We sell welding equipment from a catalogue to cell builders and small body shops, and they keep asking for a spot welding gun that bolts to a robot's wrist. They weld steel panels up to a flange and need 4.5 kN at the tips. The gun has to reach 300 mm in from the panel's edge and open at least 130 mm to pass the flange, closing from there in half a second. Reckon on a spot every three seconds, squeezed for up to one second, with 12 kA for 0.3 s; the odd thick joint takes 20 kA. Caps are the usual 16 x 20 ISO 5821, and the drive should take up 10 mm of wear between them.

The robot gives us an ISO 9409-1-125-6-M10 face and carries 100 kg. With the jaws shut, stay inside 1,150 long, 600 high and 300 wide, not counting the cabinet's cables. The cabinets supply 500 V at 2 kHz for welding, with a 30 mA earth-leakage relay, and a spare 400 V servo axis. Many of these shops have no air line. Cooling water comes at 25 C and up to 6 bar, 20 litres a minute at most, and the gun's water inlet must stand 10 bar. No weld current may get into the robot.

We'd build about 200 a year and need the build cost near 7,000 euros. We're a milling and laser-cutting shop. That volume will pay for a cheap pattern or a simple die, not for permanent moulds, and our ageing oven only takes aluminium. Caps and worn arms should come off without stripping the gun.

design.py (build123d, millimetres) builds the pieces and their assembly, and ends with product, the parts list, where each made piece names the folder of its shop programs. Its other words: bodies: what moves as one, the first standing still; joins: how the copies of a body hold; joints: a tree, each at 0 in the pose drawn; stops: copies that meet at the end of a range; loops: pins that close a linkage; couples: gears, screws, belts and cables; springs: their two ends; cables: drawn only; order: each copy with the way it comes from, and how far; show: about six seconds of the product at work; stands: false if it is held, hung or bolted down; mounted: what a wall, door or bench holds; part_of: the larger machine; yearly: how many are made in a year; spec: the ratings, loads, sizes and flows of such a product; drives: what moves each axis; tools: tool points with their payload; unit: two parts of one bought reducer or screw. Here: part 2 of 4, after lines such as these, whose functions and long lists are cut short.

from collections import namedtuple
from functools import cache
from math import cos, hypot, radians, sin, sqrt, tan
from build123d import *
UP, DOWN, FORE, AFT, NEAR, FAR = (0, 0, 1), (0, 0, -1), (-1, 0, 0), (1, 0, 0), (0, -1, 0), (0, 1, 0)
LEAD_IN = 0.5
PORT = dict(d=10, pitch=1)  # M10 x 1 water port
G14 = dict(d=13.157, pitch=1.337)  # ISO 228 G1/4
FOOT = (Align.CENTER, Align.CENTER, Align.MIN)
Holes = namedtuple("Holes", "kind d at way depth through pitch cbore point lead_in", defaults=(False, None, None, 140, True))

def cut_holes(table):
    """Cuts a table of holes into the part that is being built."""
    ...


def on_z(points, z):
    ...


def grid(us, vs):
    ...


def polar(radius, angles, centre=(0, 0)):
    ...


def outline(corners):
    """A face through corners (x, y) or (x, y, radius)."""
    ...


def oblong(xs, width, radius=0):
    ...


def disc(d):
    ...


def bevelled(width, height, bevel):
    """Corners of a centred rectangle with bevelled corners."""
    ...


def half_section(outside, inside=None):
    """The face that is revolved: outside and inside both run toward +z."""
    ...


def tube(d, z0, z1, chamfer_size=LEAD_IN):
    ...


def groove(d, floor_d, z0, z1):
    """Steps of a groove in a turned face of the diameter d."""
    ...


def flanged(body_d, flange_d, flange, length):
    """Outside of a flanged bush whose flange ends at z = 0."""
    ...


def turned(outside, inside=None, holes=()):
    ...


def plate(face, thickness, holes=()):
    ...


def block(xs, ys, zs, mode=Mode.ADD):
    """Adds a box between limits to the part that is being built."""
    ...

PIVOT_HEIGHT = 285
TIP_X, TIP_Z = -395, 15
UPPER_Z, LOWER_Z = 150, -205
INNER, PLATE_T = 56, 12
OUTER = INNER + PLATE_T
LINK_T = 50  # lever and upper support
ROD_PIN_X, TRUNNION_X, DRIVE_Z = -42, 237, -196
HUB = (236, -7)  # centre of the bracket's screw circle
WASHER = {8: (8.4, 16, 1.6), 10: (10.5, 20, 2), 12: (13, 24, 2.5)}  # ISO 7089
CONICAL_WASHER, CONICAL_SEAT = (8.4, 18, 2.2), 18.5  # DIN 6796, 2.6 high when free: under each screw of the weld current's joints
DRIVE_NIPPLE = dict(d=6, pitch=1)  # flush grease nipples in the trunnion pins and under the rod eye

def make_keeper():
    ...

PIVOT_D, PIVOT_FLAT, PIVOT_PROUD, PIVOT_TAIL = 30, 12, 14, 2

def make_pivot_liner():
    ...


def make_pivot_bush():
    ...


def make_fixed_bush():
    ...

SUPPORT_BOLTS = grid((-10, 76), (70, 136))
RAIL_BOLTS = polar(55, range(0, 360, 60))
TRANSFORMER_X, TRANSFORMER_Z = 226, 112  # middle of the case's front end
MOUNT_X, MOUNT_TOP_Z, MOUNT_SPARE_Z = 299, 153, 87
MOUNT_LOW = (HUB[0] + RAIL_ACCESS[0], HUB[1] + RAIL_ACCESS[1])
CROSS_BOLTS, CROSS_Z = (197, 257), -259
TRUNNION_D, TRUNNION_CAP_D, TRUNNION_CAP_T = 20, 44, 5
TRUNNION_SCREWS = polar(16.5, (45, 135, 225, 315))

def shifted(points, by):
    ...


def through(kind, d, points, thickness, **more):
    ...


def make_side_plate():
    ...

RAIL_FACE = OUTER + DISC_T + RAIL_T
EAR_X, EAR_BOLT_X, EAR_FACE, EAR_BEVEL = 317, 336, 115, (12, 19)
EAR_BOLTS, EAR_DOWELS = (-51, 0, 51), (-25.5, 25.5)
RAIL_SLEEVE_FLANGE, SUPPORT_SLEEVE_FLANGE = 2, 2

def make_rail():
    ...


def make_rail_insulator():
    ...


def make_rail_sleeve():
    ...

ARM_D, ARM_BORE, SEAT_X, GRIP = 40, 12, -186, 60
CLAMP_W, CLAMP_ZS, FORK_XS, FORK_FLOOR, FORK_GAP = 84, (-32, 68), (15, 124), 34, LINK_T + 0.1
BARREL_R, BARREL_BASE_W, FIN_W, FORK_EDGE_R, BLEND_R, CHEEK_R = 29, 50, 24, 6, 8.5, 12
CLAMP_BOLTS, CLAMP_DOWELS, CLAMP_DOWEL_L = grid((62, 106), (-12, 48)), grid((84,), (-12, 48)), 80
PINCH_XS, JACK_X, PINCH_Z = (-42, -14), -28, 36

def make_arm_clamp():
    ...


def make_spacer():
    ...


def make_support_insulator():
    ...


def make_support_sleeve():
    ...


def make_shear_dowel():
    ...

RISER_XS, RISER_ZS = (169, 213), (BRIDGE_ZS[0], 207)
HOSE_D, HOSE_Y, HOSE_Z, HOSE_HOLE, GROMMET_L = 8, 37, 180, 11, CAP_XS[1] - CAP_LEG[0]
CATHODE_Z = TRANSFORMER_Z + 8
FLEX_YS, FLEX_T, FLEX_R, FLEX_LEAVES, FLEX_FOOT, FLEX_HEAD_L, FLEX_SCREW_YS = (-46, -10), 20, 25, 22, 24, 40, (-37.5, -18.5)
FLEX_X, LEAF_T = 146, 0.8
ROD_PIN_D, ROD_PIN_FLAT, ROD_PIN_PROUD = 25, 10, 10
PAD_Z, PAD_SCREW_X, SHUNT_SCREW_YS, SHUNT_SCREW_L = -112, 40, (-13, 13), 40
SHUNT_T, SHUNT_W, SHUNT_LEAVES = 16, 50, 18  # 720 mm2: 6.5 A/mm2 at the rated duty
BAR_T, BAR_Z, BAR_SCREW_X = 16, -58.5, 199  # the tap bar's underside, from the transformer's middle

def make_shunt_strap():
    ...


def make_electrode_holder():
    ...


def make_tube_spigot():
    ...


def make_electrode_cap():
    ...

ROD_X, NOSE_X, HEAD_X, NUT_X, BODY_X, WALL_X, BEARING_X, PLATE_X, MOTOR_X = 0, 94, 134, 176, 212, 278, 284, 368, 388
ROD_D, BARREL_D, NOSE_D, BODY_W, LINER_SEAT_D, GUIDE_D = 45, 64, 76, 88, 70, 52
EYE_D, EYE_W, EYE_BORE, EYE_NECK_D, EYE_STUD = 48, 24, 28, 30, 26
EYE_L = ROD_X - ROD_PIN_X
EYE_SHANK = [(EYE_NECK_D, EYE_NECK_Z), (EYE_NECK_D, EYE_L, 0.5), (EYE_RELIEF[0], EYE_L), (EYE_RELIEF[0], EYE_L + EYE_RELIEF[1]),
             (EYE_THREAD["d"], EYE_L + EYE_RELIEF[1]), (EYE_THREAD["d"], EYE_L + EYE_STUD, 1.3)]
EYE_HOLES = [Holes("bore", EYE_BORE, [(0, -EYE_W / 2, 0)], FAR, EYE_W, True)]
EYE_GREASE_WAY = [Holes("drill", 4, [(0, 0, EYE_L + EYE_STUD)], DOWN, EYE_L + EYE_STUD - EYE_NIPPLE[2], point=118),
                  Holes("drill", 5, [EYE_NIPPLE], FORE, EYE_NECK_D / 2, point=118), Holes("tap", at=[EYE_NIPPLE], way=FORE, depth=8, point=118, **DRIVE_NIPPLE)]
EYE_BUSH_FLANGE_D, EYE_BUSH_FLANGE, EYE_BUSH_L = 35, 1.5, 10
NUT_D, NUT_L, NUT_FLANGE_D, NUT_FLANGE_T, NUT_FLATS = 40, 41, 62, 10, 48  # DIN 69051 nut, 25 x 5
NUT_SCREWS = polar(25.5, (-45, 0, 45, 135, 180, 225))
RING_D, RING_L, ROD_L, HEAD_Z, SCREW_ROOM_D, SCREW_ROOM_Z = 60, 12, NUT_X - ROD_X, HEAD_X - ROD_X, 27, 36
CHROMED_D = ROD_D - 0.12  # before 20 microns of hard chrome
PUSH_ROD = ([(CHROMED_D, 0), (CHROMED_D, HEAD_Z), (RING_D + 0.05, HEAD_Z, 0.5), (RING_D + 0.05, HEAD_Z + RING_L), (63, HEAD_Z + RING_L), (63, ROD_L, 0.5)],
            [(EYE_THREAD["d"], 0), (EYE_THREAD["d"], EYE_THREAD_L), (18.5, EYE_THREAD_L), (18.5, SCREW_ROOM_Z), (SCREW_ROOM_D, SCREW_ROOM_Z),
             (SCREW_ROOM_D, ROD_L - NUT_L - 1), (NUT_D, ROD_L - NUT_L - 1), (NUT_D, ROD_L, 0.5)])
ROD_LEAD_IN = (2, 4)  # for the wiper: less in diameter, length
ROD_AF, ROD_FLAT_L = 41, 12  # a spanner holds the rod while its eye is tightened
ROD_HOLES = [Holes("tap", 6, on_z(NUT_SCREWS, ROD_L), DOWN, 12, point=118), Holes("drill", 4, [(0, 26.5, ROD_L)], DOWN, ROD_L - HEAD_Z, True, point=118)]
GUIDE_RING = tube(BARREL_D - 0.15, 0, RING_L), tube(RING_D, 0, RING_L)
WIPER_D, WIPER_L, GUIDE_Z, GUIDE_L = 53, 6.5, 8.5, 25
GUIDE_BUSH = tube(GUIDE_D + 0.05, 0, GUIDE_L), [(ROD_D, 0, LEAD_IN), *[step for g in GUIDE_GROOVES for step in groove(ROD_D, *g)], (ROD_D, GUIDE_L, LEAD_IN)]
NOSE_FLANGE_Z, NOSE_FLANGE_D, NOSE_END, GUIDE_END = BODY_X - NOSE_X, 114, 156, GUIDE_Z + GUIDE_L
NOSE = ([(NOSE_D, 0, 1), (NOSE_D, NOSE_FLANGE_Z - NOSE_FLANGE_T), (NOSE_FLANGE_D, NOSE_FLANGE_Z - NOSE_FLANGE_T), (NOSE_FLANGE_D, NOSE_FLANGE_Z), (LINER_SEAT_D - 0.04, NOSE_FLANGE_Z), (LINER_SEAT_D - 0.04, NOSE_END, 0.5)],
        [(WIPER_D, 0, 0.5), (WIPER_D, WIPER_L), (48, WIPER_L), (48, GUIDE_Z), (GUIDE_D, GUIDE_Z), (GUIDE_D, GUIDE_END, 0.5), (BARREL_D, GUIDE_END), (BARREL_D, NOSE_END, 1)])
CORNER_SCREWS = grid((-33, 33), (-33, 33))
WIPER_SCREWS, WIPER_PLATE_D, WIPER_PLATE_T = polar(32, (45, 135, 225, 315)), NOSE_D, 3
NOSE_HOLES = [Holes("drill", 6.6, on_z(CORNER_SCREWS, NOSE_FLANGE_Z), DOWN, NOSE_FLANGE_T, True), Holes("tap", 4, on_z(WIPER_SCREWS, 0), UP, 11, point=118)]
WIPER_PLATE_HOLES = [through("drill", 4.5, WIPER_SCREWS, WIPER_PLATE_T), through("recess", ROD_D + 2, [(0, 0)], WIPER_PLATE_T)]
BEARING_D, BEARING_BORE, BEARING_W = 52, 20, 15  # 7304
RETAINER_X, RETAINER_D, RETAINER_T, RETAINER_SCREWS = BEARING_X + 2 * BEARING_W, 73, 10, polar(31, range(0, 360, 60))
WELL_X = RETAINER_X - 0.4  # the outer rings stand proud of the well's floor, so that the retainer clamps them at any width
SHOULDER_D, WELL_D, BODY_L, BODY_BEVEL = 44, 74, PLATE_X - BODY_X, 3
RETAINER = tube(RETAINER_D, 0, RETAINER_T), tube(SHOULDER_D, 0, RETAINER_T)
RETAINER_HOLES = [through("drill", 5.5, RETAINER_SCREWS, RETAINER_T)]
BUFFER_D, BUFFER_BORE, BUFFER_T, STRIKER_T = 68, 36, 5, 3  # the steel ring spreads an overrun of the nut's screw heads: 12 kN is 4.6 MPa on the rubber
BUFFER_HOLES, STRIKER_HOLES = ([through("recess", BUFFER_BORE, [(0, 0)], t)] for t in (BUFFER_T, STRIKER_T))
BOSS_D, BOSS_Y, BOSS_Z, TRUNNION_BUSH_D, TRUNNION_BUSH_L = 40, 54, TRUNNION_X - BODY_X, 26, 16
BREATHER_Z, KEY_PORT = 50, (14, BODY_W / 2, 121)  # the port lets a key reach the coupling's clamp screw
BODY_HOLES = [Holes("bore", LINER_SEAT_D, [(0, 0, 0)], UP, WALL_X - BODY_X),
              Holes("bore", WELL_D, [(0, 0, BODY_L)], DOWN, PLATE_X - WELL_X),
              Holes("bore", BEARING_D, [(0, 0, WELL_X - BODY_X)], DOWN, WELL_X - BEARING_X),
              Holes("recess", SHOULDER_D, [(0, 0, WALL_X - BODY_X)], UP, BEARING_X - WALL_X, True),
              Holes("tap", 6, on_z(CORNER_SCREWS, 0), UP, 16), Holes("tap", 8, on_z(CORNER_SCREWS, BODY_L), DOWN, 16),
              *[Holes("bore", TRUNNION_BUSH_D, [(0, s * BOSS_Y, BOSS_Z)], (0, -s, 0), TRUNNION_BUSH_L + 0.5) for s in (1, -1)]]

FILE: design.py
BODY_JIG_HOLES = [Holes("tap", 5, on_z(RETAINER_SCREWS, WELL_X - BODY_X), DOWN, 12, point=118),
                  Holes("tap", at=[(-BODY_W / 2, 0, BREATHER_Z)], way=AFT, depth=11, through=True, **PORT),
                  Holes("tap", at=[KEY_PORT], way=NEAR, depth=13, through=True, **PORT)]
TRUNNION_BUSH_FLANGE = INNER - BOSS_Y - 0.15
TRUNNION_GROOVE = (TRUNNION_D + 1.5, TRUNNION_BUSH_L / 2 - 1, TRUNNION_BUSH_L / 2 + 1)  # for grease
TRUNNION_BUSH = (flanged(TRUNNION_BUSH_D + 0.05, 36, TRUNNION_BUSH_FLANGE, TRUNNION_BUSH_L),
                 [(TRUNNION_D, -TRUNNION_BUSH_FLANGE, LEAD_IN), *groove(TRUNNION_D, *TRUNNION_GROOVE), (TRUNNION_D, TRUNNION_BUSH_L, LEAD_IN)])
TRUNNION_TOP, TRUNNION_GREASE_Z = -2 * TRUNNION_CAP_T, OUTER - BOSS_Y + TRUNNION_BUSH_L / 2
TRUNNION_HEAD = [(22, TRUNNION_TOP, 1), (22, -TRUNNION_CAP_T), (TRUNNION_CAP_D, -TRUNNION_CAP_T, 0.5), (TRUNNION_CAP_D, 0, 0.5)]
TRUNNION_SHANK = [(TRUNNION_D - 0.02, 0), (TRUNNION_D - 0.02, PLATE_T - 1), (TRUNNION_D - 0.08, PLATE_T), (TRUNNION_D - 0.08, OUTER - BOSS_Y + TRUNNION_BUSH_L - 1, 1)]
TRUNNION_HOLES = [Holes("drill", 5.5, on_z(TRUNNION_SCREWS, 0), DOWN, TRUNNION_CAP_T, True),
                  Holes("drill", 5, [(0, 0, TRUNNION_TOP)], UP, TRUNNION_GREASE_Z - TRUNNION_TOP + 1.5, point=118),
                  Holes("tap", at=[(0, 0, TRUNNION_TOP)], way=UP, depth=8, point=118, **DRIVE_NIPPLE),
                  Holes("drill", 3, [(0, TRUNNION_D / 2, TRUNNION_GREASE_Z)], NEAR, TRUNNION_D / 2, True, point=118)]
MOTOR_W, MOTOR_R, MOTOR_PILOT_D, MOTOR_PILOT_L, MOTOR_FLANGE_T = 130, 13, 110, 4, 14  # 130 frame: 110 pilot, four M8 on 145
MOTOR_SCREWS, MOTOR_PLATE_T, MOTOR_PLATE_SPIGOT = polar(72.5, (45, 135, 225, 315)), MOTOR_X - PLATE_X, 3
MOTOR_PLATE_HOLES = [Holes("recess", MOTOR_PILOT_D, [(0, 0, MOTOR_PLATE_T)], DOWN, MOTOR_PILOT_L + 1),
                     Holes("recess", 50, [(0, 0, MOTOR_PLATE_T)], DOWN, MOTOR_PLATE_T + MOTOR_PLATE_SPIGOT, True),
                     Holes("drill", 9, on_z(CORNER_SCREWS, MOTOR_PLATE_T - MOTOR_PILOT_L - 1), DOWN, MOTOR_PLATE_T - MOTOR_PILOT_L - 1, True, cbore=(14, 8)),
                     through("tap", 8, MOTOR_SCREWS, MOTOR_PLATE_T)]
SCREW_X, SCREW_D, JOURNAL_D, LOCKNUT_L, HUB_X, HUB_L, JAW_L, COUPLING_D, MOTOR_SHAFT_D = 126, 25, 15, 10, 327, 19, 12, 40, 19
SCREW_COLLAR, SCREW_RELIEF = (30, 6), (18.5, 2 * BEARING_W - 3, 2 * BEARING_W - 1)  # the inner ring's abutment; the locknut's thread starts under the second ring
KEY_L, KEYS = 14, {JOURNAL_D: (5, 3), MOTOR_SHAFT_D: (6, 3.5)}  # DIN 6885 A, by shaft: width, depth of its seat
MOTOR_HUB_X = HUB_X + 2 * HUB_L + JAW_L  # its rear face
MOTOR_AF, MOTOR_BEVEL, MOTOR_SEAM, MOTOR_L, MOTOR_SOCKET_Z, SOCKET_PROUD = 126, 37, 122, 170, 142, 26
STATOR_ZS, BRAKE_L, ENCODER_L = (34, 94), 22, 16


def make_rod_eye():
    with BuildPart() as eye:
        Sphere(EYE_D / 2)
        revolve(half_section(EYE_SHANK), Axis.Z)
        for ys in ((EYE_W / 2, EYE_D), (-EYE_D, -EYE_W / 2)):
            block((-EYE_D, EYE_D), ys, (-EYE_D, EYE_L), Mode.SUBTRACT)
        cut_holes(EYE_HOLES + EYE_GREASE_WAY)
    return eye.part


def push_rod_outside(stock=0):
    """stock: what is left on the rod's diameter for grinding."""
    less, length = ROD_LEAD_IN
    return [(CHROMED_D - less, 0), (CHROMED_D + stock, length * (1 + stock / less)), (CHROMED_D + stock, HEAD_Z), *PUSH_ROD[0][2:]]


def make_push_rod():
    with BuildPart() as rod:
        revolve(half_section(push_rod_outside(), PUSH_ROD[1]), Axis.Z)
        for ys in ((ROD_AF / 2, ROD_D), (-ROD_D, -ROD_AF / 2)):
            block((-ROD_D, ROD_D), ys, (0, ROD_FLAT_L), Mode.SUBTRACT)
        cut_holes(ROD_HOLES)
    return rod.part


def make_guide_ring():
    return turned(*GUIDE_RING)


def make_guide_bush():
    return turned(*GUIDE_BUSH)


def make_actuator_nose():
    with BuildPart() as nose:
        revolve(half_section(*NOSE), Axis.Z)
        Box(BODY_W, BODY_W, NOSE_END, align=FOOT, mode=Mode.INTERSECT)
        cut_holes(NOSE_HOLES)
    return nose.part


def make_wiper_plate():
    return plate(disc(WIPER_PLATE_D), WIPER_PLATE_T, WIPER_PLATE_HOLES)


def make_bearing_retainer():
    return turned(*RETAINER, RETAINER_HOLES)


def make_buffer():
    return plate(disc(BUFFER_D), BUFFER_T, BUFFER_HOLES)


def make_striker_ring():
    return plate(disc(BUFFER_D), STRIKER_T, STRIKER_HOLES)


def make_actuator_body():
    with BuildPart() as body:
        extrude(outline(bevelled(BODY_W, BODY_W, BODY_BEVEL)), BODY_L)
        with Locations(Plane.XZ), Locations((0, BOSS_Z)):
            Cylinder(BOSS_D / 2, 2 * BOSS_Y)
        cut_holes(BODY_HOLES + BODY_JIG_HOLES)
    return body.part


def make_trunnion_bush():
    return turned(*TRUNNION_BUSH)


def make_trunnion_pin():
    return turned(TRUNNION_HEAD + TRUNNION_SHANK, holes=TRUNNION_HOLES)


def make_motor_plate():
    with BuildPart() as adapter:
        with BuildSketch():
            RectangleRounded(MOTOR_W, MOTOR_W, MOTOR_R)
        extrude(amount=MOTOR_PLATE_T)
        with Locations((0, 0, -MOTOR_PLATE_SPIGOT)):
            Cylinder((WELL_D - 0.04) / 2, MOTOR_PLATE_SPIGOT, align=FOOT)
        chamfer(adapter.edges().group_by(Axis.Z)[0], LEAD_IN)
        cut_holes(MOTOR_PLATE_HOLES)
    return adapter.part


def keyway(shaft_d, z):
    """Sinks a key's seat into the +x side of the shaft that is being built."""
    width, sunk = KEYS[shaft_d]
    with BuildSketch(Plane.YZ.offset(shaft_d / 2 - sunk), mode=Mode.PRIVATE) as seat, Locations((0, z)):
        SlotOverall(KEY_L, width, rotation=90)
    extrude(seat.sketch, width, mode=Mode.SUBTRACT)


def make_key(shaft_d):
    """Drawn about its shaft's axis."""
    width, sunk = KEYS[shaft_d]
    with BuildPart() as key:
        with BuildSketch(Plane.YZ.offset(shaft_d / 2 - sunk)):
            SlotOverall(KEY_L, width, rotation=90)
        extrude(amount=width)
    return key.part


def make_ball_screw():
    """Drawn from the bearings' shoulder."""
    thread_end, end = 2 * BEARING_W + LOCKNUT_L + 2, HUB_X + HUB_L - BEARING_X
    with BuildPart() as screw:
        revolve(half_section([(SCREW_D, SCREW_X - BEARING_X, 1), (SCREW_D, -SCREW_COLLAR[1]), *tube(SCREW_COLLAR[0], -SCREW_COLLAR[1], 0), (BEARING_BORE, 0),
                              *groove(BEARING_BORE, *SCREW_RELIEF), (BEARING_BORE, thread_end, 1), (JOURNAL_D, thread_end), (JOURNAL_D, end, 0.5)]), Axis.Z)
        keyway(JOURNAL_D, end - HUB_L / 2)
    return screw.part


def make_ball_nut():
    with BuildPart() as nut:
        revolve(half_section([(NUT_D - 0.03, -NUT_L, 0.5), (NUT_D - 0.03, 0), (NUT_FLANGE_D, 0), (NUT_FLANGE_D, NUT_FLANGE_T, 0.5)], tube(SCREW_D + 0.06, -NUT_L, NUT_FLANGE_T)), Axis.Z)
        Box(NUT_FLANGE_D, NUT_FLATS, 2 * NUT_L, mode=Mode.INTERSECT)
        cut_holes([through("drill", 6.6, NUT_SCREWS, NUT_FLANGE_T)])
    return nut.part


def make_bearing(bore, outside, width, balls=9):
    """The inner ring, and the outer ring with the balls."""
    pitch_r, ball_r = (bore + outside) / 4, (outside - bore) * 0.15
    with BuildPart() as inner:
        revolve(half_section(tube(2 * pitch_r - ball_r, 0, width), tube(bore, 0, width)), Axis.Z)
        with Locations((0, 0, width / 2)):
            Torus(pitch_r, ball_r + 0.03, mode=Mode.SUBTRACT)
    with BuildPart() as outer:
        revolve(half_section(tube(outside, 0, width), tube(2 * pitch_r + ball_r, 0, width)), Axis.Z)
        with Locations(*on_z(polar(pitch_r, [20 + k * 360 / balls for k in range(balls)]), width / 2)):
            Sphere(ball_r)
    return inner.part, outer.part


def make_locknut():
    with BuildPart() as nut:
        revolve(half_section([(29, 0), (32, 1.5), (32, LOCKNUT_L, 0.5)], tube(BEARING_BORE, 0, LOCKNUT_L)), Axis.Z)
        with PolarLocations(16, 4):
            Box(4, 4, LOCKNUT_L, align=FOOT, mode=Mode.SUBTRACT)
    return nut.part


def jaws(turn, hole):
    """Three jaws of the coupling, or of the gaps that they leave in its spider."""
    with BuildSketch() as face:
        for a in range(turn, 360 + turn, 120):
            add(outline([(0, 0), *polar(COUPLING_D, (a - 15, a + 15))]))
        Circle(COUPLING_D / 2, mode=Mode.INTERSECT)
        Circle(hole / 2, mode=Mode.SUBTRACT)
    return face.sketch


def make_coupling_hub(bore, turn):
    width, sunk = KEYS[bore]
    with BuildPart() as hub:
        revolve(half_section([(COUPLING_D, 0, 0.5), (COUPLING_D, HUB_L)], tube(bore, 0, HUB_L)), Axis.Z)
        extrude(Pos(0, 0, HUB_L) * jaws(turn, 24), JAW_L - 1)
        block((0, bore / 2 + width - sunk + 0.3), (-width / 2, width / 2), (0, HUB_L), Mode.SUBTRACT)
    return hub.part


def make_coupling_spider():
    with BuildPart() as spider:
        with BuildSketch():
            Circle(COUPLING_D / 2)
            Circle(7, mode=Mode.SUBTRACT)
            for turn in (0, 60):
                add(jaws(turn, 23), mode=Mode.SUBTRACT)
        extrude(amount=JAW_L)
    return spider.part


def make_motor_flange():
    with BuildPart() as flange:
        with BuildSketch():
            RectangleRounded(MOTOR_W, MOTOR_W, MOTOR_R)
        extrude(amount=MOTOR_FLANGE_T)
        revolve(half_section([(MOTOR_PILOT_D - 0.04, -MOTOR_PILOT_L, 0.5), (MOTOR_PILOT_D - 0.04, 0)]), Axis.Z)
        cut_holes([through("drill", 9, MOTOR_SCREWS, MOTOR_FLANGE_T), through("recess", 47, [(0, 0)], MOTOR_FLANGE_T), Holes("recess", 30, [(0, 0, 0)], DOWN, MOTOR_PILOT_L)])
    return flange.part


MOTOR_LEAD_WAY = (48, 0)  # through the rear end shield, toward the power socket


def make_motor_case():
    with BuildPart() as case:
        extrude(Pos(0, 0, MOTOR_FLANGE_T) * outline(bevelled(MOTOR_AF, MOTOR_AF, MOTOR_BEVEL)), MOTOR_SEAM - MOTOR_FLANGE_T)
        chamfer(case.edges().group_by(Axis.Z)[-1], 0.8)
        cut_holes([Holes("recess", 112, [(0, 0, MOTOR_FLANGE_T)], UP, MOTOR_SEAM - MOTOR_FLANGE_T - 14), Holes("recess", 47, [(0, 0, MOTOR_SEAM)], DOWN, 14),
                   Holes("recess", 11, [(*MOTOR_LEAD_WAY, MOTOR_SEAM)], DOWN, 14)])
    return case.part


def make_motor_cover():
    """With the power socket below and the encoder socket on the far side."""
    with BuildPart() as cover:
        extrude(Pos(0, 0, MOTOR_SEAM) * outline(bevelled(MOTOR_AF, MOTOR_AF, MOTOR_BEVEL)), MOTOR_L - MOTOR_SEAM)
        chamfer(cover.edges().group_by(Axis.Z)[0], 0.8)
        chamfer(cover.edges().group_by(Axis.Z)[-1], 2)
        cut_holes([Holes("recess", 116, [(0, 0, MOTOR_SEAM)], UP, MOTOR_L - MOTOR_SEAM - 4),
                   *[Holes("recess", 20, [(*(MOTOR_AF / 2 * c for c in way[:2]), MOTOR_SOCKET_Z)], tuple(-c for c in way), 10) for way in (AFT, FAR)]])
    return cover.part


def make_panel_socket(d, length, flange, spigot, holes=(), pins=True):
    """A round keyed socket on a square flange."""
    with BuildPart() as socket:
        with BuildSketch():
            RectangleRounded(flange, flange, 3)
        extrude(amount=4)
        revolve(half_section([(spigot, -5), (spigot, 0), (d, 0), (d, length, 1)], [(0, -5), (0, 8), (d - 5, 8), (d - 5, length)]), Axis.Z)
        block((d / 2 - 4, d / 2 - 2), (-1, 1), (8, length - 1))
        if pins:
            with Locations((0, 0, 8)), PolarLocations(d / 5, 3):
                Cylinder(d / 16, length / 2, align=FOOT)
        cut_holes(holes)
    return socket.part


def make_motor_stator():
    z0, z1 = STATOR_ZS
    return turned([(100, z0 - 14, 4), (100, z0), (112, z0), (112, z1), (100, z1), (100, z1 + 10, 4)], [(70, z0 - 14, 3), (70, z0), (63, z0), (63, z1), (70, z1), (70, z1 + 10, 3)])


def make_motor_rotor():
    (z0, z1), tip, tail = STATOR_ZS, MOTOR_HUB_X - HUB_L - MOTOR_X, MOTOR_SEAM + BRAKE_L + ENCODER_L - 3
    with BuildPart() as rotor:
        revolve(half_section([(MOTOR_SHAFT_D, tip, 0.5), (MOTOR_SHAFT_D, tip + HUB_L), (20, tip + HUB_L), (20, MOTOR_FLANGE_T), (26, MOTOR_FLANGE_T), (26, z0), (62, z0), (62, z1), (26, z1),
                              (26, MOTOR_SEAM - 14), (20, MOTOR_SEAM - 14), (20, MOTOR_SEAM + BRAKE_L - 1), (9, MOTOR_SEAM + BRAKE_L - 1), (9, tail)]), Axis.Z)
        keyway(MOTOR_SHAFT_D, tip + HUB_L / 2)
    return rotor.part


def make_motor_brake():
    return turned([(80, 0, 1), (80, BRAKE_L, 1)], [(40, 0), (40, 2), (20.4, 2), (20.4, BRAKE_L)])


def make_motor_encoder():
    return turned([(48, 0), (48, ENCODER_L, 2)], [(9.4, 0), (9.4, ENCODER_L - 2), (0, ENCODER_L - 2), (0, ENCODER_L)])


# ------------------------------------------------------------------ transformer, drawn about the middle of its case's front end
CASE_L, CASE_H, CASE_WALL, CASE_ROOF, CASE_LAND, CASE_BEVEL, CASE_BAY = 244, 128, 8, 4, 14, 3, 31
CASE_GROOVES, GROOVE_W, GROOVE_DEPTH = (-14, 30, 52), 5, 1.5
END_SCREWS = grid((-49, 49), (-57, 57))
FEET = grid((334 - TRANSFORMER_X, 362 - TRANSFORMER_X), (-49, 49))
COIL_PORT_XS, COIL_PORT_Z = (160, 214), 41  # water for the secondary and the anodes, on the far side
COIL_SCREWS = grid((155, 220), (-25, 25))  # through the floor; with them out, coils and rectifier come out forward with the front plate
CASE_EARTH, FRAME_EARTH = (200, -39), (MOUNT_X - TRANSFORMER_X, MOUNT_SPARE_Z - TRANSFORMER_Z)  # bonding screws on the far side, on bare spots
FRONT_T, COVER_L, COVER_POCKET = 10, 54, (96, 100, 48, 10.5)  # pocket: width, height, depth, radius
SADDLE_X, SADDLE_W, SADDLE_H, SADDLE_SCREWS = MOUNT_LOW[0] - TRANSFORMER_X, 40, 30, grid((-13, 13), (-49, 49))  # under the case, drawn about the middle of its top
SADDLE_HOLES = [Holes("drill", 6.6, on_z(SADDLE_SCREWS, 0), DOWN, SADDLE_H, True),
                *[Holes("tap", 8, [(0, s * INNER, MOUNT_LOW[1] - TRANSFORMER_Z + CASE_H / 2)], (0, -s, 0), 16, point=118) for s in (1, -1)]]
CASE_HOLES = [Holes("tap", 5, [(0, y, z) for y, z in END_SCREWS], AFT, 14, point=118), Holes("tap", 5, [(CASE_L, y, z) for y, z in END_SCREWS], FORE, 14, point=118),
              Holes("tap", 6, on_z(FEET, CASE_H / 2), DOWN, 12, point=118), Holes("drill", 15, [(x, INNER, COIL_PORT_Z) for x in COIL_PORT_XS], NEAR, CASE_LAND, True),
              Holes("tap", 6, on_z(shifted(SADDLE_SCREWS, (SADDLE_X, 0)), -CASE_H / 2), UP, 12, point=118),
              *[Holes("tap", 8, [(MOUNT_X - TRANSFORMER_X, s * INNER, MOUNT_TOP_Z - TRANSFORMER_Z)], (0, -s, 0), CASE_LAND, True, point=118) for s in (1, -1)],
              *[Holes("tap", 8, [(x, INNER, z)], NEAR, wall, True, point=118) for (x, z), wall in ((CASE_EARTH, CASE_LAND), (FRAME_EARTH, CASE_WALL))],
              Holes("drill", 6.6, on_z(COIL_SCREWS, -CASE_H / 2), UP, CASE_ROOF, True)]
# The rectifier is the same above and below the middle of its cathode: diode, anode, insulator, thrust disc, disc spring, plate.
# Water cools both faces of each diode: the rated duty's 3 kW go into 120 cm2 of wetted copper, which stays under 65 C with 6 l/min at 25 C.
# The ties are drawn down evenly until the plates lie 78.5 apart; the springs then put 35 kN on the middle of the diodes.
STACK_MID, STACK_XS, STACK_W = CATHODE_Z - TRANSFORMER_Z, (10, 82), 81
DIODE_X, DIODE_D, DIODE_POLE_D, DIODE_H, FRAME_T = sum(STACK_XS) / 2, 63.5, 57, 5, 4.8
TIES, TIE_SLEEVE_D = grid((DIODE_X - 23, DIODE_X + 23), (-33, 33)), 10
CATHODE_XS, CATHODE_W, CATHODE_T, TONGUE_END, TONGUE_R = (RISER_XS[1] - TRANSFORMER_X, STACK_XS[1]), 92, 20, FLEX_X + FLEX_T / 2 - TRANSFORMER_X, 3.5
CATHODE_OUTLINE = [(TONGUE_END, -CATHODE_W / 2), (CATHODE_XS[1], -CATHODE_W / 2), (CATHODE_XS[1], CATHODE_W / 2), (CATHODE_XS[0], CATHODE_W / 2),
                   (CATHODE_XS[0], FLEX_YS[1], TONGUE_R), (TONGUE_END, FLEX_YS[1])]
CATHODE_PORT_YS, CATHODE_CROSS_X, THERMOSTAT_Y = (2, 21), 56, -20
ANODE_XS, ANODE_T, ANODE_Z, ANODE_SCREWS = (STACK_XS[0], 114), 15, CATHODE_T / 2 + DIODE_H, grid((103,), (-31.5, 31.5))
ANODE_WAY_D, ANODE_WAY_YS, ANODE_PORT_X, ANODE_CROSS_X, LUG_WAY_D = 8, (-12, 12), 99, 36, 7
ANODE_PORTS, ANODE_SEAL_SEAT = grid((ANODE_PORT_X,), ANODE_WAY_YS), (12, 1.5)  # O-ring 8 x 2
STACK_INSULATOR_T, THRUST_T, STACK_PLATE_T = 1, 3, 10
SPRING_D, SPRING_BORE, SPRING_T, SPRING_H = 70, 40.5, 5, 5.25  # 6.2 high when free
THRUST_Z = ANODE_Z + ANODE_T + STACK_INSULATOR_T
STACK_Z = THRUST_Z + THRUST_T + SPRING_H
THRUST_DISC = [*tube(DIODE_POLE_D, 0, THRUST_T, 0.3), (SPRING_BORE - 0.2, THRUST_T), (SPRING_BORE - 0.2, THRUST_T + SPRING_T - 1, LEAD_IN)]
LUG_X, LUG_W, LUG_T, COIL_XS = 90, 78, 14, (116, 240)  # the anodes' two lugs are skimmed to the measured height of cathode and diodes
BAR_XS, BAR_LUG_X, BAR_LUG_W, BAR_LUG_SCREWS, BAR_SUNK = (180 - TRANSFORMER_X, 136), 86, 42, grid((100, 124), (-13, 13)), 7


def tie_holes(thickness):
    return [through("drill", TIE_SLEEVE_D + 0.2, TIES, thickness)]


CATHODE_JIG_HOLES = [Holes("drill", 9, [(CATHODE_XS[0], y, CATHODE_T / 2) for y in CATHODE_PORT_YS], AFT, CATHODE_CROSS_X + 3 - CATHODE_XS[0], point=118),
                     Holes("drill", 8, [(CATHODE_CROSS_X, CATHODE_W / 2, CATHODE_T / 2)], NEAR, CATHODE_W / 2 - CATHODE_PORT_YS[0], point=118),
                     Holes("tap", at=[(CATHODE_XS[0], y, CATHODE_T / 2) for y in CATHODE_PORT_YS], way=AFT, depth=9, point=118, **PORT),
                     Holes("tap", at=[(CATHODE_CROSS_X, CATHODE_W / 2, CATHODE_T / 2)], way=NEAR, depth=10, point=118, **PORT),
                     Holes("tap", 8, [(TONGUE_END, y, CATHODE_T / 2) for y in FLEX_SCREW_YS], AFT, 21, point=118),
                     Holes("tap", 4, [(CATHODE_XS[1], THERMOSTAT_Y, CATHODE_T / 2)], FORE, 8, point=118)]
ANODE_HOLES = [*tie_holes(ANODE_T), through("drill", 9, ANODE_SCREWS, ANODE_T),
               Holes("drill", LUG_WAY_D, on_z(ANODE_PORTS, 0), UP, ANODE_T / 2, cbore=ANODE_SEAL_SEAT)]
ANODE_MOUTHS = [*[((ANODE_XS[1], y, ANODE_T / 2), FORE) for y in ANODE_WAY_YS], ((ANODE_CROSS_X, STACK_W / 2, ANODE_T / 2), NEAR)]  # all three are plugged
ANODE_WAY_LENGTHS = [ANODE_XS[1] - ANODE_CROSS_X + 2] * 2 + [STACK_W / 2 - ANODE_WAY_YS[0]]
ANODE_JIG_HOLES = [hole for (mouth, way), length in zip(ANODE_MOUTHS, ANODE_WAY_LENGTHS)
                   for hole in (Holes("tap", at=[mouth], way=way, depth=9.5, point=118, **PORT), Holes("drill", ANODE_WAY_D, [mouth], way, length, point=118))]
FRAME_HOLES = [*tie_holes(FRAME_T), through("recess", DIODE_D + 0.2, [(DIODE_X, 0)], FRAME_T)]
STACK_TOP_HOLES, STACK_BOTTOM_HOLES = [through("tap", 8, TIES, STACK_PLATE_T)], [through("drill", 8.5, TIES, STACK_PLATE_T)]
BAR_HOLES = [Holes("tap", 8, on_z(grid((BAR_SCREW_X - TRANSFORMER_X,), SHUNT_SCREW_YS), 0), UP, BAR_T, True),
             Holes("drill", 9, on_z(BAR_LUG_SCREWS, 0), UP, BAR_T, True, cbore=(CONICAL_SEAT, BAR_SUNK))]
# The two terminals (width, height, middle) are cast into the front plate's windows, so that no pull on them reaches the diodes or the lugs
TERMINALS, BEDDING_T = [(CATHODE_W, CATHODE_T, STACK_MID), (SHUNT_W, BAR_T, BAR_Z + BAR_T / 2)], 1.5
FRONT_SUNK = 5.5
FRONT_HOLES = [Holes("drill", 5.5, on_z(END_SCREWS, 0), UP, FRONT_T, True, cbore=(10, FRONT_SUNK))]
POWER_Z, POWER_SCREWS, SIGNAL_AT, SIGNAL_SCREWS, EARTH_AT = -7, grid((-22, 22), (-22, 22)), (14, 36), [(-10.5, -10.5), (10.5, 10.5)], (-38, -38)
# The power socket's pins screw straight into the coil block, through a hatch that the socket plate then shuts; the last is PE
PINS, PIN_D, PIN_SHANK_D, PIN_THREAD_L, PIN_CONTACT_L = polar(11.5, (30, 150, 270)), 8, 10, 14, 17
HATCH_W, HATCH_ZS, HATCH_R, SOCKET_PLATE_W, SOCKET_PLATE_ZS, SOCKET_PLATE_T = 46, (-35, 47), 6.5, 58, (-48, 60), 8
SOCKET_PLATE_SCREWS = grid((-20, 20), (-42, 55))
SOCKET_PLATE_HOLES = [through("recess", 36.5, [(0, POWER_Z)], SOCKET_PLATE_T), through("recess", 20, [SIGNAL_AT], SOCKET_PLATE_T), through("drill", 4.5, SOCKET_PLATE_SCREWS, SOCKET_PLATE_T),
                      through("tap", 4, shifted(POWER_SCREWS, (0, POWER_Z)), SOCKET_PLATE_T), through("tap", 3, shifted(SIGNAL_SCREWS, SIGNAL_AT), SOCKET_PLATE_T)]
POWER_SOCKET_HOLES = [through("drill", 4.5, POWER_SCREWS, 4), Holes("recess", PIN_SHANK_D + 0.3, on_z(PINS, 8), DOWN, 13)]
RESISTOR_AT, RESISTOR_L = (-26, -36), 22  # screwed into the centre tap
TOOTHED_WASHER, LUG_PALM, LUG_BARREL = (8.4, 15, 0.8), (8.4, 14, 2), (8, 20)  # DIN 6798; a cable lug's ring, and its barrel's diameter and reach
BOX_X, BOX_W, BOX_FOOT, BOX_TOP, BOX_H, BOX_POCKET = 29, 80, 46, 20, 29, (16, 50, 21)
BOX_SCREWS, BOX_LUG_T, BOX_PORT_Z, BOX_POCKET_R = [(-14, -31), (14, 31)], 7, 12, 4.5
BOX_SECTION = [(-BOX_FOOT / 2, 0), (BOX_FOOT / 2, 0), (BOX_TOP / 2, BOX_H), (-BOX_TOP / 2, BOX_H)]
COVER_WALL = COVER_L - COVER_POCKET[2]
COVER_HOLES = [Holes("drill", 5.5, [(COVER_L, y, z) for y, z in END_SCREWS], FORE, COVER_L, True, cbore=(10, 6)),
               Holes("tap", 4, [(COVER_L, y, z) for y, z in SOCKET_PLATE_SCREWS if z < 0], FORE, COVER_WALL, True),
               Holes("tap", 4, [(COVER_L, y, z) for y, z in SOCKET_PLATE_SCREWS if z > 0], FORE, 10),
               Holes("tap", 8, [(COVER_L, *EARTH_AT)], FORE, COVER_WALL, True),
               Holes("drill", 12, [(BOX_X, 0, CASE_H / 2)], DOWN, (CASE_H - COVER_POCKET[1]) / 2, True),
               Holes("tap", 4, on_z(shifted(BOX_SCREWS, (BOX_X, 0)), CASE_H / 2), DOWN, 10, point=118)]
BOX_HOLES = [Holes("drill", 4.5, on_z(BOX_SCREWS, BOX_H), DOWN, BOX_H, True, cbore=(8, BOX_H - BOX_LUG_T)),
             *[Holes("tap", at=[(0, s * BOX_W / 2, BOX_PORT_Z)], way=(0, -s, 0), depth=(BOX_W - BOX_POCKET[1]) / 2 + 2, through=True, **PORT) for s in (1, -1)]]


def case_section():
    """Outside and inside of the extrusion, as (y, z)."""
    side = [p for z in CASE_GROOVES for p in ((INNER, z - GROOVE_W / 2), (INNER - GROOVE_DEPTH, z - 1), (INNER - GROOVE_DEPTH, z + 1), (INNER, z + GROOVE_W / 2))]
    corners = bevelled(2 * INNER, CASE_H, CASE_BEVEL)
    outside = [*side, *corners[:4], *[(-y, z) for y, z in side[::-1]], *corners[4:]]
    wall, land, roof = INNER - CASE_WALL, INNER - CASE_LAND, CASE_H / 2 - CASE_ROOF
    half = [(land, -roof), (land, -CASE_BAY), (wall, 3 - CASE_BAY), (wall, CASE_BAY - 3), (land, CASE_BAY), (land, roof)]
    return outside, [*half, *[(-y, -z) for y, z in half]]


def make_transformer_case():
    outside, inside = case_section()
    with BuildPart() as case:
        with BuildSketch(Plane.YZ):
            add(outline(outside))
            add(outline(inside), mode=Mode.SUBTRACT)
        extrude(amount=CASE_L)
        cut_holes(CASE_HOLES)
    return case.part


def make_saddle():
    with BuildPart() as saddle:
        block((-SADDLE_W / 2, SADDLE_W / 2), (-INNER, INNER), (-SADDLE_H, 0))
        cut_holes(SADDLE_HOLES)
    return saddle.part


def front_windows():
    return [Pos(0, middle) * oblong((-width / 2 - BEDDING_T, width / 2 + BEDDING_T), height + 2 * BEDDING_T, 2.5) for width, height, middle in TERMINALS]


def make_bedding(k):
    width, height, middle = TERMINALS[k]
    with BuildPart() as resin:
        extrude(front_windows()[k], FRONT_T)
        block((-width / 2, width / 2), (middle - height / 2, middle + height / 2), (0, FRONT_T), Mode.SUBTRACT)
    return resin.part


def make_front_plate():
    with BuildPart() as front:
        with BuildSketch():
            add(outline(bevelled(2 * INNER, CASE_H, CASE_BEVEL)))
            add(front_windows(), mode=Mode.SUBTRACT)
        extrude(amount=FRONT_T)
        cut_holes(FRONT_HOLES)
    return front.part


def upright(zs, width, radius):
    """A rounded rectangle between two heights, seen from the rear."""
    return Rot(0, 0, 90) * oblong(zs, width, radius)


def hatch_face():
    return Plane.YZ.offset(COVER_L) * upright(HATCH_ZS, HATCH_W, HATCH_R)


def socket_plate_face():
    return upright(SOCKET_PLATE_ZS, SOCKET_PLATE_W, 3)


def make_socket_plate():
    return plate(socket_plate_face(), SOCKET_PLATE_T, SOCKET_PLATE_HOLES)


def make_rear_cover():
    width, height, depth, radius = COVER_POCKET
    with BuildPart() as cover:
        extrude(Plane.YZ * outline(bevelled(2 * INNER, CASE_H, CASE_BEVEL)), COVER_L)
        with BuildSketch(Plane.YZ):
            RectangleRounded(width, height, radius)
        extrude(amount=depth, mode=Mode.SUBTRACT)
        extrude(hatch_face(), -COVER_WALL, mode=Mode.SUBTRACT)
        cut_holes(COVER_HOLES)
    return cover.part


def make_junction_box():
    with BuildPart() as box:
        extrude(Plane.XZ * outline(BOX_SECTION), BOX_W / 2, both=True)
        with BuildSketch():
            RectangleRounded(*BOX_POCKET[:2], BOX_POCKET_R)
        extrude(amount=BOX_POCKET[2], mode=Mode.SUBTRACT)
        cut_holes(BOX_HOLES)
    return box.part


def make_cathode_plate():
    return plate(outline(CATHODE_OUTLINE), CATHODE_T, tie_holes(CATHODE_T) + CATHODE_JIG_HOLES)


def make_anode_plate():
    return plate(oblong(ANODE_XS, STACK_W, 2), ANODE_T, ANODE_HOLES + ANODE_JIG_HOLES)


def stack_face():
    return oblong(STACK_XS, STACK_W, 3)


def make_diode_frame():
    return plate(stack_face(), FRAME_T, FRAME_HOLES)


def make_stack_insulator():
    return plate(stack_face(), STACK_INSULATOR_T, tie_holes(STACK_INSULATOR_T))


def make_thrust_disc():
    return turned(THRUST_DISC)


def make_stack_spring():
    return turned(tube(SPRING_D, SPRING_H - SPRING_T, SPRING_H, 0), tube(SPRING_BORE, 0, SPRING_T, 0))


def make_stack_top_plate():
    return plate(stack_face(), STACK_PLATE_T, STACK_TOP_HOLES)


def make_stack_bottom_plate():
    return plate(stack_face(), STACK_PLATE_T, STACK_BOTTOM_HOLES)


def make_tap_bar():
    return plate(oblong(BAR_XS, SHUNT_W), BAR_T, BAR_HOLES)


def make_diode():
    return turned([(DIODE_POLE_D, 0), (DIODE_POLE_D, 1), (DIODE_D, 1, 0.5), (DIODE_D, DIODE_H - 1, 0.5), (DIODE_POLE_D, DIODE_H - 1), (DIODE_POLE_D, DIODE_H)])


COIL_HALF_W, COIL_ZS = INNER - CASE_LAND - 0.2, (CASE_ROOF - CASE_H / 2, CASE_H / 2 - CASE_ROOF - 0.4)
COIL_PORTS = [(x, COIL_HALF_W, COIL_PORT_Z) for x in COIL_PORT_XS]
COIL_HOLES = [*[Holes("tap", 8, on_z(ANODE_SCREWS, STACK_MID + s * ANODE_Z), (0, 0, -s), LUG_T, True) for s in (1, -1)],
              Holes("tap", 8, on_z(BAR_LUG_SCREWS, BAR_Z + BAR_T), UP, LUG_T + 2, True), Holes("tap", 6, on_z(COIL_SCREWS, COIL_ZS[0]), UP, 14),
              Holes("tap", at=COIL_PORTS, way=NEAR, depth=9, **PORT),
              Holes("tap", 8, [(COIL_XS[1], y, POWER_Z + z) for y, z in PINS], FORE, PIN_THREAD_L + 2), Holes("tap", 6, [(COIL_XS[1], *RESISTOR_AT)], FORE, 10)]


def coil_water_ways():
    """Inlet to the upper anode, upper anode to the lower, lower anode to the outlet. The turns on the way are left out."""
    (near, far), (inlet, outlet) = ANODE_WAY_YS, COIL_PORT_XS
    (top, high), (bottom, low) = ((STACK_MID + s * ANODE_Z, STACK_MID + s * (ANODE_Z - LUG_T / 2)) for s in (1, -1))
    return [[COIL_PORTS[0], (inlet, near, COIL_PORT_Z), (inlet, near, high), (ANODE_PORT_X, near, high), (ANODE_PORT_X, near, top)],
            [(x, far, z) for x, z in ((ANODE_PORT_X, top), (ANODE_PORT_X, high), (inlet, high), (inlet, low), (ANODE_PORT_X, low), (ANODE_PORT_X, bottom))],
            [COIL_PORTS[1], (outlet, near, COIL_PORT_Z), (outlet, near, low), (ANODE_PORT_X, near, low), (ANODE_PORT_X, near, bottom)]]

def make_coil_block():
    """Core, primary, earthed screen and water-cooled, centre-tapped secondary cast in epoxy, with the secondary's three lugs."""
    with BuildPart() as coils:
        block(COIL_XS, (-COIL_HALF_W, COIL_HALF_W), COIL_ZS)
        chamfer(coils.edges().filter_by(Axis.X), 1)
        block((COIL_XS[0], BAR_XS[1] + 1), (-SHUNT_W / 2 - 1, SHUNT_W / 2 + 1), (COIL_ZS[0], BAR_Z + BAR_T), Mode.SUBTRACT)
        for x, width, z in ((LUG_X, LUG_W, STACK_MID + ANODE_Z - LUG_T), (LUG_X, LUG_W, STACK_MID - ANODE_Z), (BAR_LUG_X, BAR_LUG_W, BAR_Z + BAR_T)):
            block((x, COIL_XS[0]), (-width / 2, width / 2), (z, z + LUG_T))
        cut_holes(COIL_HOLES)
        for points in coil_water_ways():
            with BuildLine() as way:
                FilletPolyline(*points, radius=5)
            with BuildSketch(Plane(points[0], z_dir=Vector(points[1]) - Vector(points[0]))):
                Circle(LUG_WAY_D / 2)
            sweep(path=way.line, mode=Mode.SUBTRACT)
    return coils.part


def make_contact_pin():
    shank = CASE_L + COVER_L + SOCKET_PLATE_T + 8 - COIL_XS[1]
    with BuildPart() as pin:
        revolve(half_section([(8, -PIN_THREAD_L, 0.6), (8, 0), (PIN_SHANK_D, 0), (PIN_SHANK_D, shank, 0.5), (PIN_D, shank), (PIN_D, shank + PIN_CONTACT_L, 1.5)]), Axis.Z)
        hexagon(11, 0, 8)
    return pin.part


def make_cable_lug():
    """Its barrel points along +x."""
    (bore, outside, thickness), (d, reach) = LUG_PALM, LUG_BARREL
    with BuildPart() as lug:
        Cylinder(outside / 2, thickness, align=FOOT)
        block((0, reach - 6), (-d / 2 + 1, d / 2 - 1), (0, thickness))
        with Locations(Plane((reach, 0, d / 2 + 0.2), z_dir=FORE)):
            Cylinder(d / 2, reach / 2, align=FOOT)
        cut_holes([through("recess", bore, [(0, 0)], thickness)])
    return lug.part


# ------------------------------------------------------------------ water manifold, drawn about the middle of its underside
MANIFOLD_XS, MANIFOLD_Z, MANIFOLD_H, GALLERY_Z, GALLERY_D = (298, 400), 188, 32, 14, 11.8
SUPPLY_X, RETURN_X = 316, 380
SUPPLY_YS, RETURN_YS = (-44, 0, 44), (-22, 22)
BRANCHES, COIL_RETURN_WAY = [*grid((SUPPLY_X,), SUPPLY_YS), *grid((RETURN_X,), RETURN_YS)], (0.6, 0.8, 0)
FOOT_L = MANIFOLD_Z - TRANSFORMER_Z - CASE_H / 2
MANIFOLD_FOOT = tube(13, 0, FOOT_L), tube(6.6, 0, FOOT_L, 0)
MANIFOLD_X, MONITOR_Y = sum(MANIFOLD_XS) / 2, -32  # the monitor's probe stands in the return gallery after its last branch
GALLERY_XS = (SUPPLY_X - MANIFOLD_X, RETURN_X - MANIFOLD_X)
MANIFOLD_HOLES = [Holes("drill", GALLERY_D, [(x, -INNER, GALLERY_Z) for x in GALLERY_XS], FAR, 2 * INNER, True),
                  Holes("drill", GALLERY_D, [(MANIFOLD_XS[1] - MANIFOLD_X, MONITOR_Y, GALLERY_Z)], FORE, MANIFOLD_XS[1] - RETURN_X, point=118),
                  *[Holes("tap", at=[(x, s * INNER, GALLERY_Z) for x in GALLERY_XS], way=(0, -s, 0), depth=10, point=118, **G14) for s in (1, -1)],
                  Holes("tap", at=[(MANIFOLD_XS[1] - MANIFOLD_X, MONITOR_Y, GALLERY_Z)], way=FORE, depth=10, point=118, **G14),
                  Holes("drill", 9, on_z(shifted(BRANCHES, (-MANIFOLD_X, 0)), MANIFOLD_H), DOWN, MANIFOLD_H - GALLERY_Z),
                  Holes("tap", at=on_z(shifted(BRANCHES, (-MANIFOLD_X, 0)), MANIFOLD_H), way=DOWN, depth=9, **PORT),
                  Holes("drill", 6.6, on_z(shifted(FEET, (TRANSFORMER_X - MANIFOLD_X, 0)), MANIFOLD_H), DOWN, MANIFOLD_H, True, cbore=(11, 9))]
# Fittings: thread, spigot's length, hexagon (across flats, from, to), outlet's height, diameter, length, and bore
Fitting = namedtuple("Fitting", "thread spigot hexagon height d length bore")
ELBOW = Fitting(PORT, 6, (14, 0, 6), 16, 16, 42, 6)
MAIN_ELBOW = Fitting(G14, 8, (17, 0, 5), 15, 19, 38, 9)
BANJO = Fitting(PORT, 5, (22, 14, 19), 7, 13, 32, 6)
SMALL_ELBOW = Fitting(PORT, 5, (13, 0, 3), 9, 11, 26, 6)
LONG_ELBOW = Fitting(PORT, 5, (13, 15, 18), 24, 11, 26, 6)
STRAIGHT_L, STEM_ELBOW = 22, (15, 8, 28)  # the plug-in elbow: its ball, how far that stands from the socket, and its outlet's length
MONITOR_X, MONITOR_HEAD = 35, (20, 74, 27, 34)  # from the manifold: the head's length, width, height, and its middle above the pipe


def make_manifold():
    with BuildPart() as manifold:
        Box(MANIFOLD_XS[1] - MANIFOLD_XS[0], 2 * INNER, MANIFOLD_H, align=FOOT)
        cut_holes(MANIFOLD_HOLES)
    return manifold.part


def make_manifold_foot():
    return turned(*MANIFOLD_FOOT)


def hexagon(across_flats, z0, z1, mode=Mode.ADD):
    with BuildSketch(Plane.XY.offset(z0), mode=Mode.PRIVATE) as face:
        RegularPolygon(across_flats / 2, 6, major_radius=False)
    extrude(face.sketch, z1 - z0, mode=mode)


def make_elbow(f):
    """A swivel push-in fitting whose outlet points along +x."""
    top = max(f.height + f.d / 2 + 0.5, f.hexagon[2] - 1)
    body = max(f.d + 1, f.hexagon[0] - 1)
    with BuildPart() as elbow:
        revolve(half_section([(f.thread["d"], -f.spigot, 0.6), (f.thread["d"], 0), (body, 0), (body, top, 2)]), Axis.Z)
        hexagon(*f.hexagon)
        outlet = Plane.YZ.shift_origin((0, 0, f.height))
        revolve(outlet * half_section([(f.d - 3, 0), (f.d - 3, f.length - 18), (f.d, f.length - 16), (f.d, f.length - 3, 0.5), (f.d - 2, f.length - 3), (f.d - 2, f.length)]), Axis((0, 0, f.height), AFT))
        cut_holes([Holes("recess", f.bore, [(0, 0, -f.spigot)], UP, f.spigot + f.height + f.bore / 2 + 0.2), Holes("recess", f.bore - 0.2, [(f.length, 0, f.height)], FORE, f.length),
                   Holes("recess", f.bore + 2, [(f.length, 0, f.height)], FORE, 14)])
    return elbow.part


def make_stem_elbow():
    """Its stem runs along -x into a push-in socket; its outlet points down."""
    ball, stand, length = STEM_ELBOW
    with BuildPart() as elbow:
        Sphere(ball / 2)
        revolve(half_section([(11, -length), (11, 3 - length), (13, 3 - length, 0.5), (13, 16 - length), (10, 18 - length), (10, 0)]), Axis.Z)
        with Locations(Plane((0, 0, 0), z_dir=FORE)):
            Cylinder(HOSE_D / 2, stand + 14, align=FOOT)
        cut_holes([Holes("recess", 6, [(0, 0, -length)], UP, length + 3.2), Holes("recess", HOSE_D, [(0, 0, -length)], UP, 14), Holes("recess", 5.8, [(0, 0, 0)], FORE, stand + 14)])
    return elbow.part


def make_straight_fitting():
    with BuildPart() as fitting:
        revolve(half_section([(PORT["d"], -6, 0.6), (PORT["d"], 0), (13, 0), (13, STRAIGHT_L, 1)], [(6, -6), (6, 8), (HOSE_D, 8), (HOSE_D, STRAIGHT_L)]), Axis.Z)
        hexagon(14, 0, 7)
        cut_holes([Holes("recess", 6, [(0, 0, 0)], UP, 7)])
    return fitting.part


def make_plug(d, length):
    with BuildPart() as plug:
        revolve(half_section([(d, -length, 0.6), (d, 0, 0.4)]), Axis.Z)
        hexagon(round(d / 2), -length / 2, 0, Mode.SUBTRACT)
    return plug.part


def make_stud_unit(thread_d, thread_l, across_flats, hex_l, d, length, bore=0):
    """A small unit that is screwed in by its hexagon: nipple, breather, gland, thermal switch, resistor, earth terminal."""
    with BuildPart() as unit:
        revolve(half_section([(thread_d, -thread_l, 0.4), (thread_d, 0), (d, 0), (d, length, 1)]), Axis.Z)
        hexagon(across_flats, 0, hex_l)
        if bore:
            cut_holes([Holes("recess", bore, [(0, 0, length)], DOWN, length + thread_l)])
    return unit.part


def make_flow_monitor():
    length, width, height, middle = MONITOR_HEAD
    with BuildPart() as monitor:
        revolve(half_section([(5, -18), (5, -8), (G14["d"], -8, 0.6), (G14["d"], 0), (16, 0), (16, MONITOR_X + 9, 2)]), Axis.Z)
        hexagon(19, 0, 8)
        with Locations((-middle, 0, MONITOR_X)):
            Box(height, width, length)
            fillet(monitor.edges(Select.LAST).filter_by(Axis.Y), 3)
        with Locations(Plane((0, 0, MONITOR_X), z_dir=FORE)):
            Cylinder(6, middle, align=FOOT)
        cut_holes([Holes("recess", 9, [(-middle, s * width / 2, MONITOR_X)], (0, -s, 0), 3) for s in (1, -1)])
    return monitor.part


# ------------------------------------------------------------------ standard parts
HEADS = {3: (5.5, 2.5), 4: (7, 3), 5: (8.5, 4), 6: (10, 5), 8: (13, 6), 10: (16, 8), 12: (18, 10)}  # ISO 4762: head, key


@cache
def cap_screw(d, length):
    head, key = HEADS[d]
    with BuildPart() as screw:
        revolve(half_section([(d, -length, min(0.6, 0.12 * d)), (d, 0), (head, 0), (head, d, d / 10)]), Axis.Z)
        hexagon(key, 0.45 * d, d, Mode.SUBTRACT)
    return screw.part


def make_button_screw():
    with BuildPart() as screw:
        revolve(half_section([(8, -25, 0.6), (8, 0), (14, 0), (14, 0.66), (12.7, 1.76), (9.8, 3.3), (5.8, 4.4)]), Axis.Z)
        hexagon(4.9, 1.8, 4.4, Mode.SUBTRACT)
    return screw.part


def make_shunt_screw():
    """A hexagon screw with a captive conical washer, drawn from the washer's face."""
    _, washer_d, head = CONICAL_WASHER
    with BuildPart() as screw:
        revolve(half_section([(15.2, head), (15.2, head + 4.5), (12.9, head + 5.3)]), Axis.Z)
        hexagon(13, head, head + 5.3, Mode.INTERSECT)
        revolve(half_section([(8, head - SHUNT_SCREW_L, 0.6), (8, 0), (washer_d, 0), (washer_d, head)]), Axis.Z)
    return screw.part


def make_nut():
    with BuildPart() as nut:
        revolve(half_section([(12.9, 0), (15.2, 0.8), (15.2, 6), (12.9, 6.8)], tube(8, 0, 6.8, 0)), Axis.Z)
        hexagon(13, 0, 6.8, Mode.INTERSECT)
    return nut.part


@cache
def ring(bore, outside, length):
    return turned(tube(outside, 0, length, 0), tube(bore, 0, length, 0))


@cache
def dowel(length, d=8):
    return turned(tube(d, 0, length, 0.8))


def make_pull_dowel():
    return turned(tube(8.01, 0, 36, 0.8), holes=[Holes("recess", 5, [(0, 0, 36)], DOWN, 8)])


def o_ring(bore, cord):
    with BuildPart() as seal:
        Torus((bore + cord) / 2, cord / 2)
    return seal.part


def make_wiper():
    return turned([(WIPER_D, 0), (WIPER_D, WIPER_L, 0.5)], [(ROD_D - 0.5, 0), (ROD_D - 0.5, 1), (ROD_D + 2, 3), (ROD_D + 2, WIPER_L)])


def make_eye_bush():
    return turned(flanged(EYE_BORE, EYE_BUSH_FLANGE_D, EYE_BUSH_FLANGE, EYE_BUSH_L), tube(ROD_PIN_D, -EYE_BUSH_FLANGE, EYE_BUSH_L))


# ------------------------------------------------------------------ places
GUN = Pos(0, 0, PIVOT_HEIGHT)
TRANSFORMER = GUN * Pos(TRANSFORMER_X, 0, TRANSFORMER_Z)
RECTIFIER = TRANSFORMER * Pos(0, 0, STACK_MID)
HALVES = (RECTIFIER, RECTIFIER * Rot(180, 0, 0))  # upper, lower
UPPER = GUN * Pos(SEAT_X, 0, UPPER_Z)
LOWER = GUN * Pos(SEAT_X, 0, LOWER_Z)
CLAMPS = (UPPER, LOWER * Rot(180, 0, 0))
SIDES = (-1, 1)  # near, far


def at(point, way, x_way=None, frame=GUN):
    """Puts a piece's origin on a point, with its Z along a way."""
    return frame * Location(Plane(point, x_dir=x_way, z_dir=way))


def flat(side, inner_y, thickness, centre=(0, 0)):
    """A flat piece whose inner face lies inner_y from the middle."""
    return at((centre[0], side * inner_y + thickness * (side > 0), centre[1]), NEAR, AFT)


def outward(points, y, sides=SIDES):
    """Places on both sides of the gun, with Z pointing out."""
    return [at((x, s * y, z), (0, s, 0), AFT) for s in sides for x, z in points]


def inward(points, y):
    return [place * Rot(180, 0, 0) for place in outward(points, y)]


def drive(x):
    return at((x, 0, DRIVE_Z), AFT, DOWN)


def round_drive(x, points, turn=0):
    return [drive(x) * Pos(*p) * Rot(turn, 0, 0) for p in points]


def lifted(places, by):
    return [place * Pos(0, 0, by) for place in places]


def stacked(z, points=((0, 0),)):
    """Places in both halves of the rectifier, z from its middle."""
    return [side * Pos(x, y, z) for side in HALVES for x, y in points]


def electrode(z, way):
    return at((TIP_X, 0, z), way, AFT)


def world(x, y, z):
    return [x, y, z + PIVOT_HEIGHT]


if __name__ == "__main__":
    side_plate, rail, rail_insulator, spacer, support_insulator = make_side_plate(), make_rail(), make_rail_insulator(), make_spacer(), make_support_insulator()
    rail_sleeve, support_sleeve, keeper, strap, foot = make_rail_sleeve(), make_support_sleeve(), make_keeper(), make_shunt_strap(), make_manifold_foot()
    fixed_bush, liner, pivot_bush, trunnion_bush, trunnion_pin = make_fixed_bush(), make_pivot_liner(), make_pivot_bush(), make_trunnion_bush(), make_trunnion_pin()
    clamp, holder, cap, eye_bush = make_arm_clamp(), make_electrode_holder(), make_electrode_cap(), make_eye_bush()
    anode, diode, diode_frame, stack_insulator, thrust_disc = make_anode_plate(), make_diode(), make_diode_frame(), make_stack_insulator(), make_thrust_disc()
    stack_spring, shear_dowel, spigot, contact_pin, lug = make_stack_spring(), make_shear_dowel(), make_tube_spigot(), make_contact_pin(), make_cable_lug()
    button, shunt_screw, pull_dowel, conical, nipple = make_button_screw(), make_shunt_screw(), make_pull_dowel(), ring(*CONICAL_WASHER), make_stud_unit(6, 6, 7, 2.5, 6.5, 4, 2)
    spigot_seal, anode_seal = o_ring(6, 1), o_ring(8, 2)
    elbow, main_elbow, banjo, small_elbow, straight = make_elbow(ELBOW), make_elbow(MAIN_ELBOW), make_elbow(BANJO), make_elbow(SMALL_ELBOW), make_straight_fitting()
    long_elbow, return_elbow = make_elbow(LONG_ELBOW), make_elbow(MAIN_ELBOW._replace(d=16, bore=6))
    plug, small_plug, pivot_seal, arm_seal, m23_socket = make_plug(10, 8), make_plug(6, 5), o_ring(30, 2), o_ring(22, 1.5), make_panel_socket(26, SOCKET_PROUD, 28, 19.6)
    thrust_inner, thrust_outer = make_bearing(BEARING_BORE, BEARING_D, BEARING_W)
    motor_inner, motor_outer = make_bearing(20, 47, 14, 8)
    washer = {d: ring(*sizes) for d, sizes in WASHER.items()}

    rail_bolts = outward(shifted(RAIL_BOLTS, HUB), RAIL_FACE + RAIL_SLEEVE_FLANGE)
    support_bolts = outward(SUPPORT_BOLTS, OUTER + SUPPORT_SLEEVE_FLANGE)
    ear_bolts = outward(shifted(grid((EAR_BOLT_X,), EAR_BOLTS), HUB), EAR_FACE)
    frame_bolts = outward([*grid(CROSS_BOLTS, (CROSS_Z,)), (MOUNT_X, MOUNT_TOP_Z)], OUTER)
    clamp_bolts = [at((x, -CLAMP_W / 2, z), NEAR, frame=c) for c in CLAMPS for x, z in CLAMP_BOLTS]
    pinch_bolts = [at((x, -FIN_W / 2, PINCH_Z), NEAR, frame=c) for c in CLAMPS for x in PINCH_XS]
    keepers = [at((0, -OUTER, PIVOT_FLAT), NEAR, AFT), at((0, -OUTER, -PIVOT_FLAT), NEAR, FORE), at((ROD_PIN_X + ROD_PIN_FLAT, -LINK_T / 2, DRIVE_Z), NEAR, DOWN)]
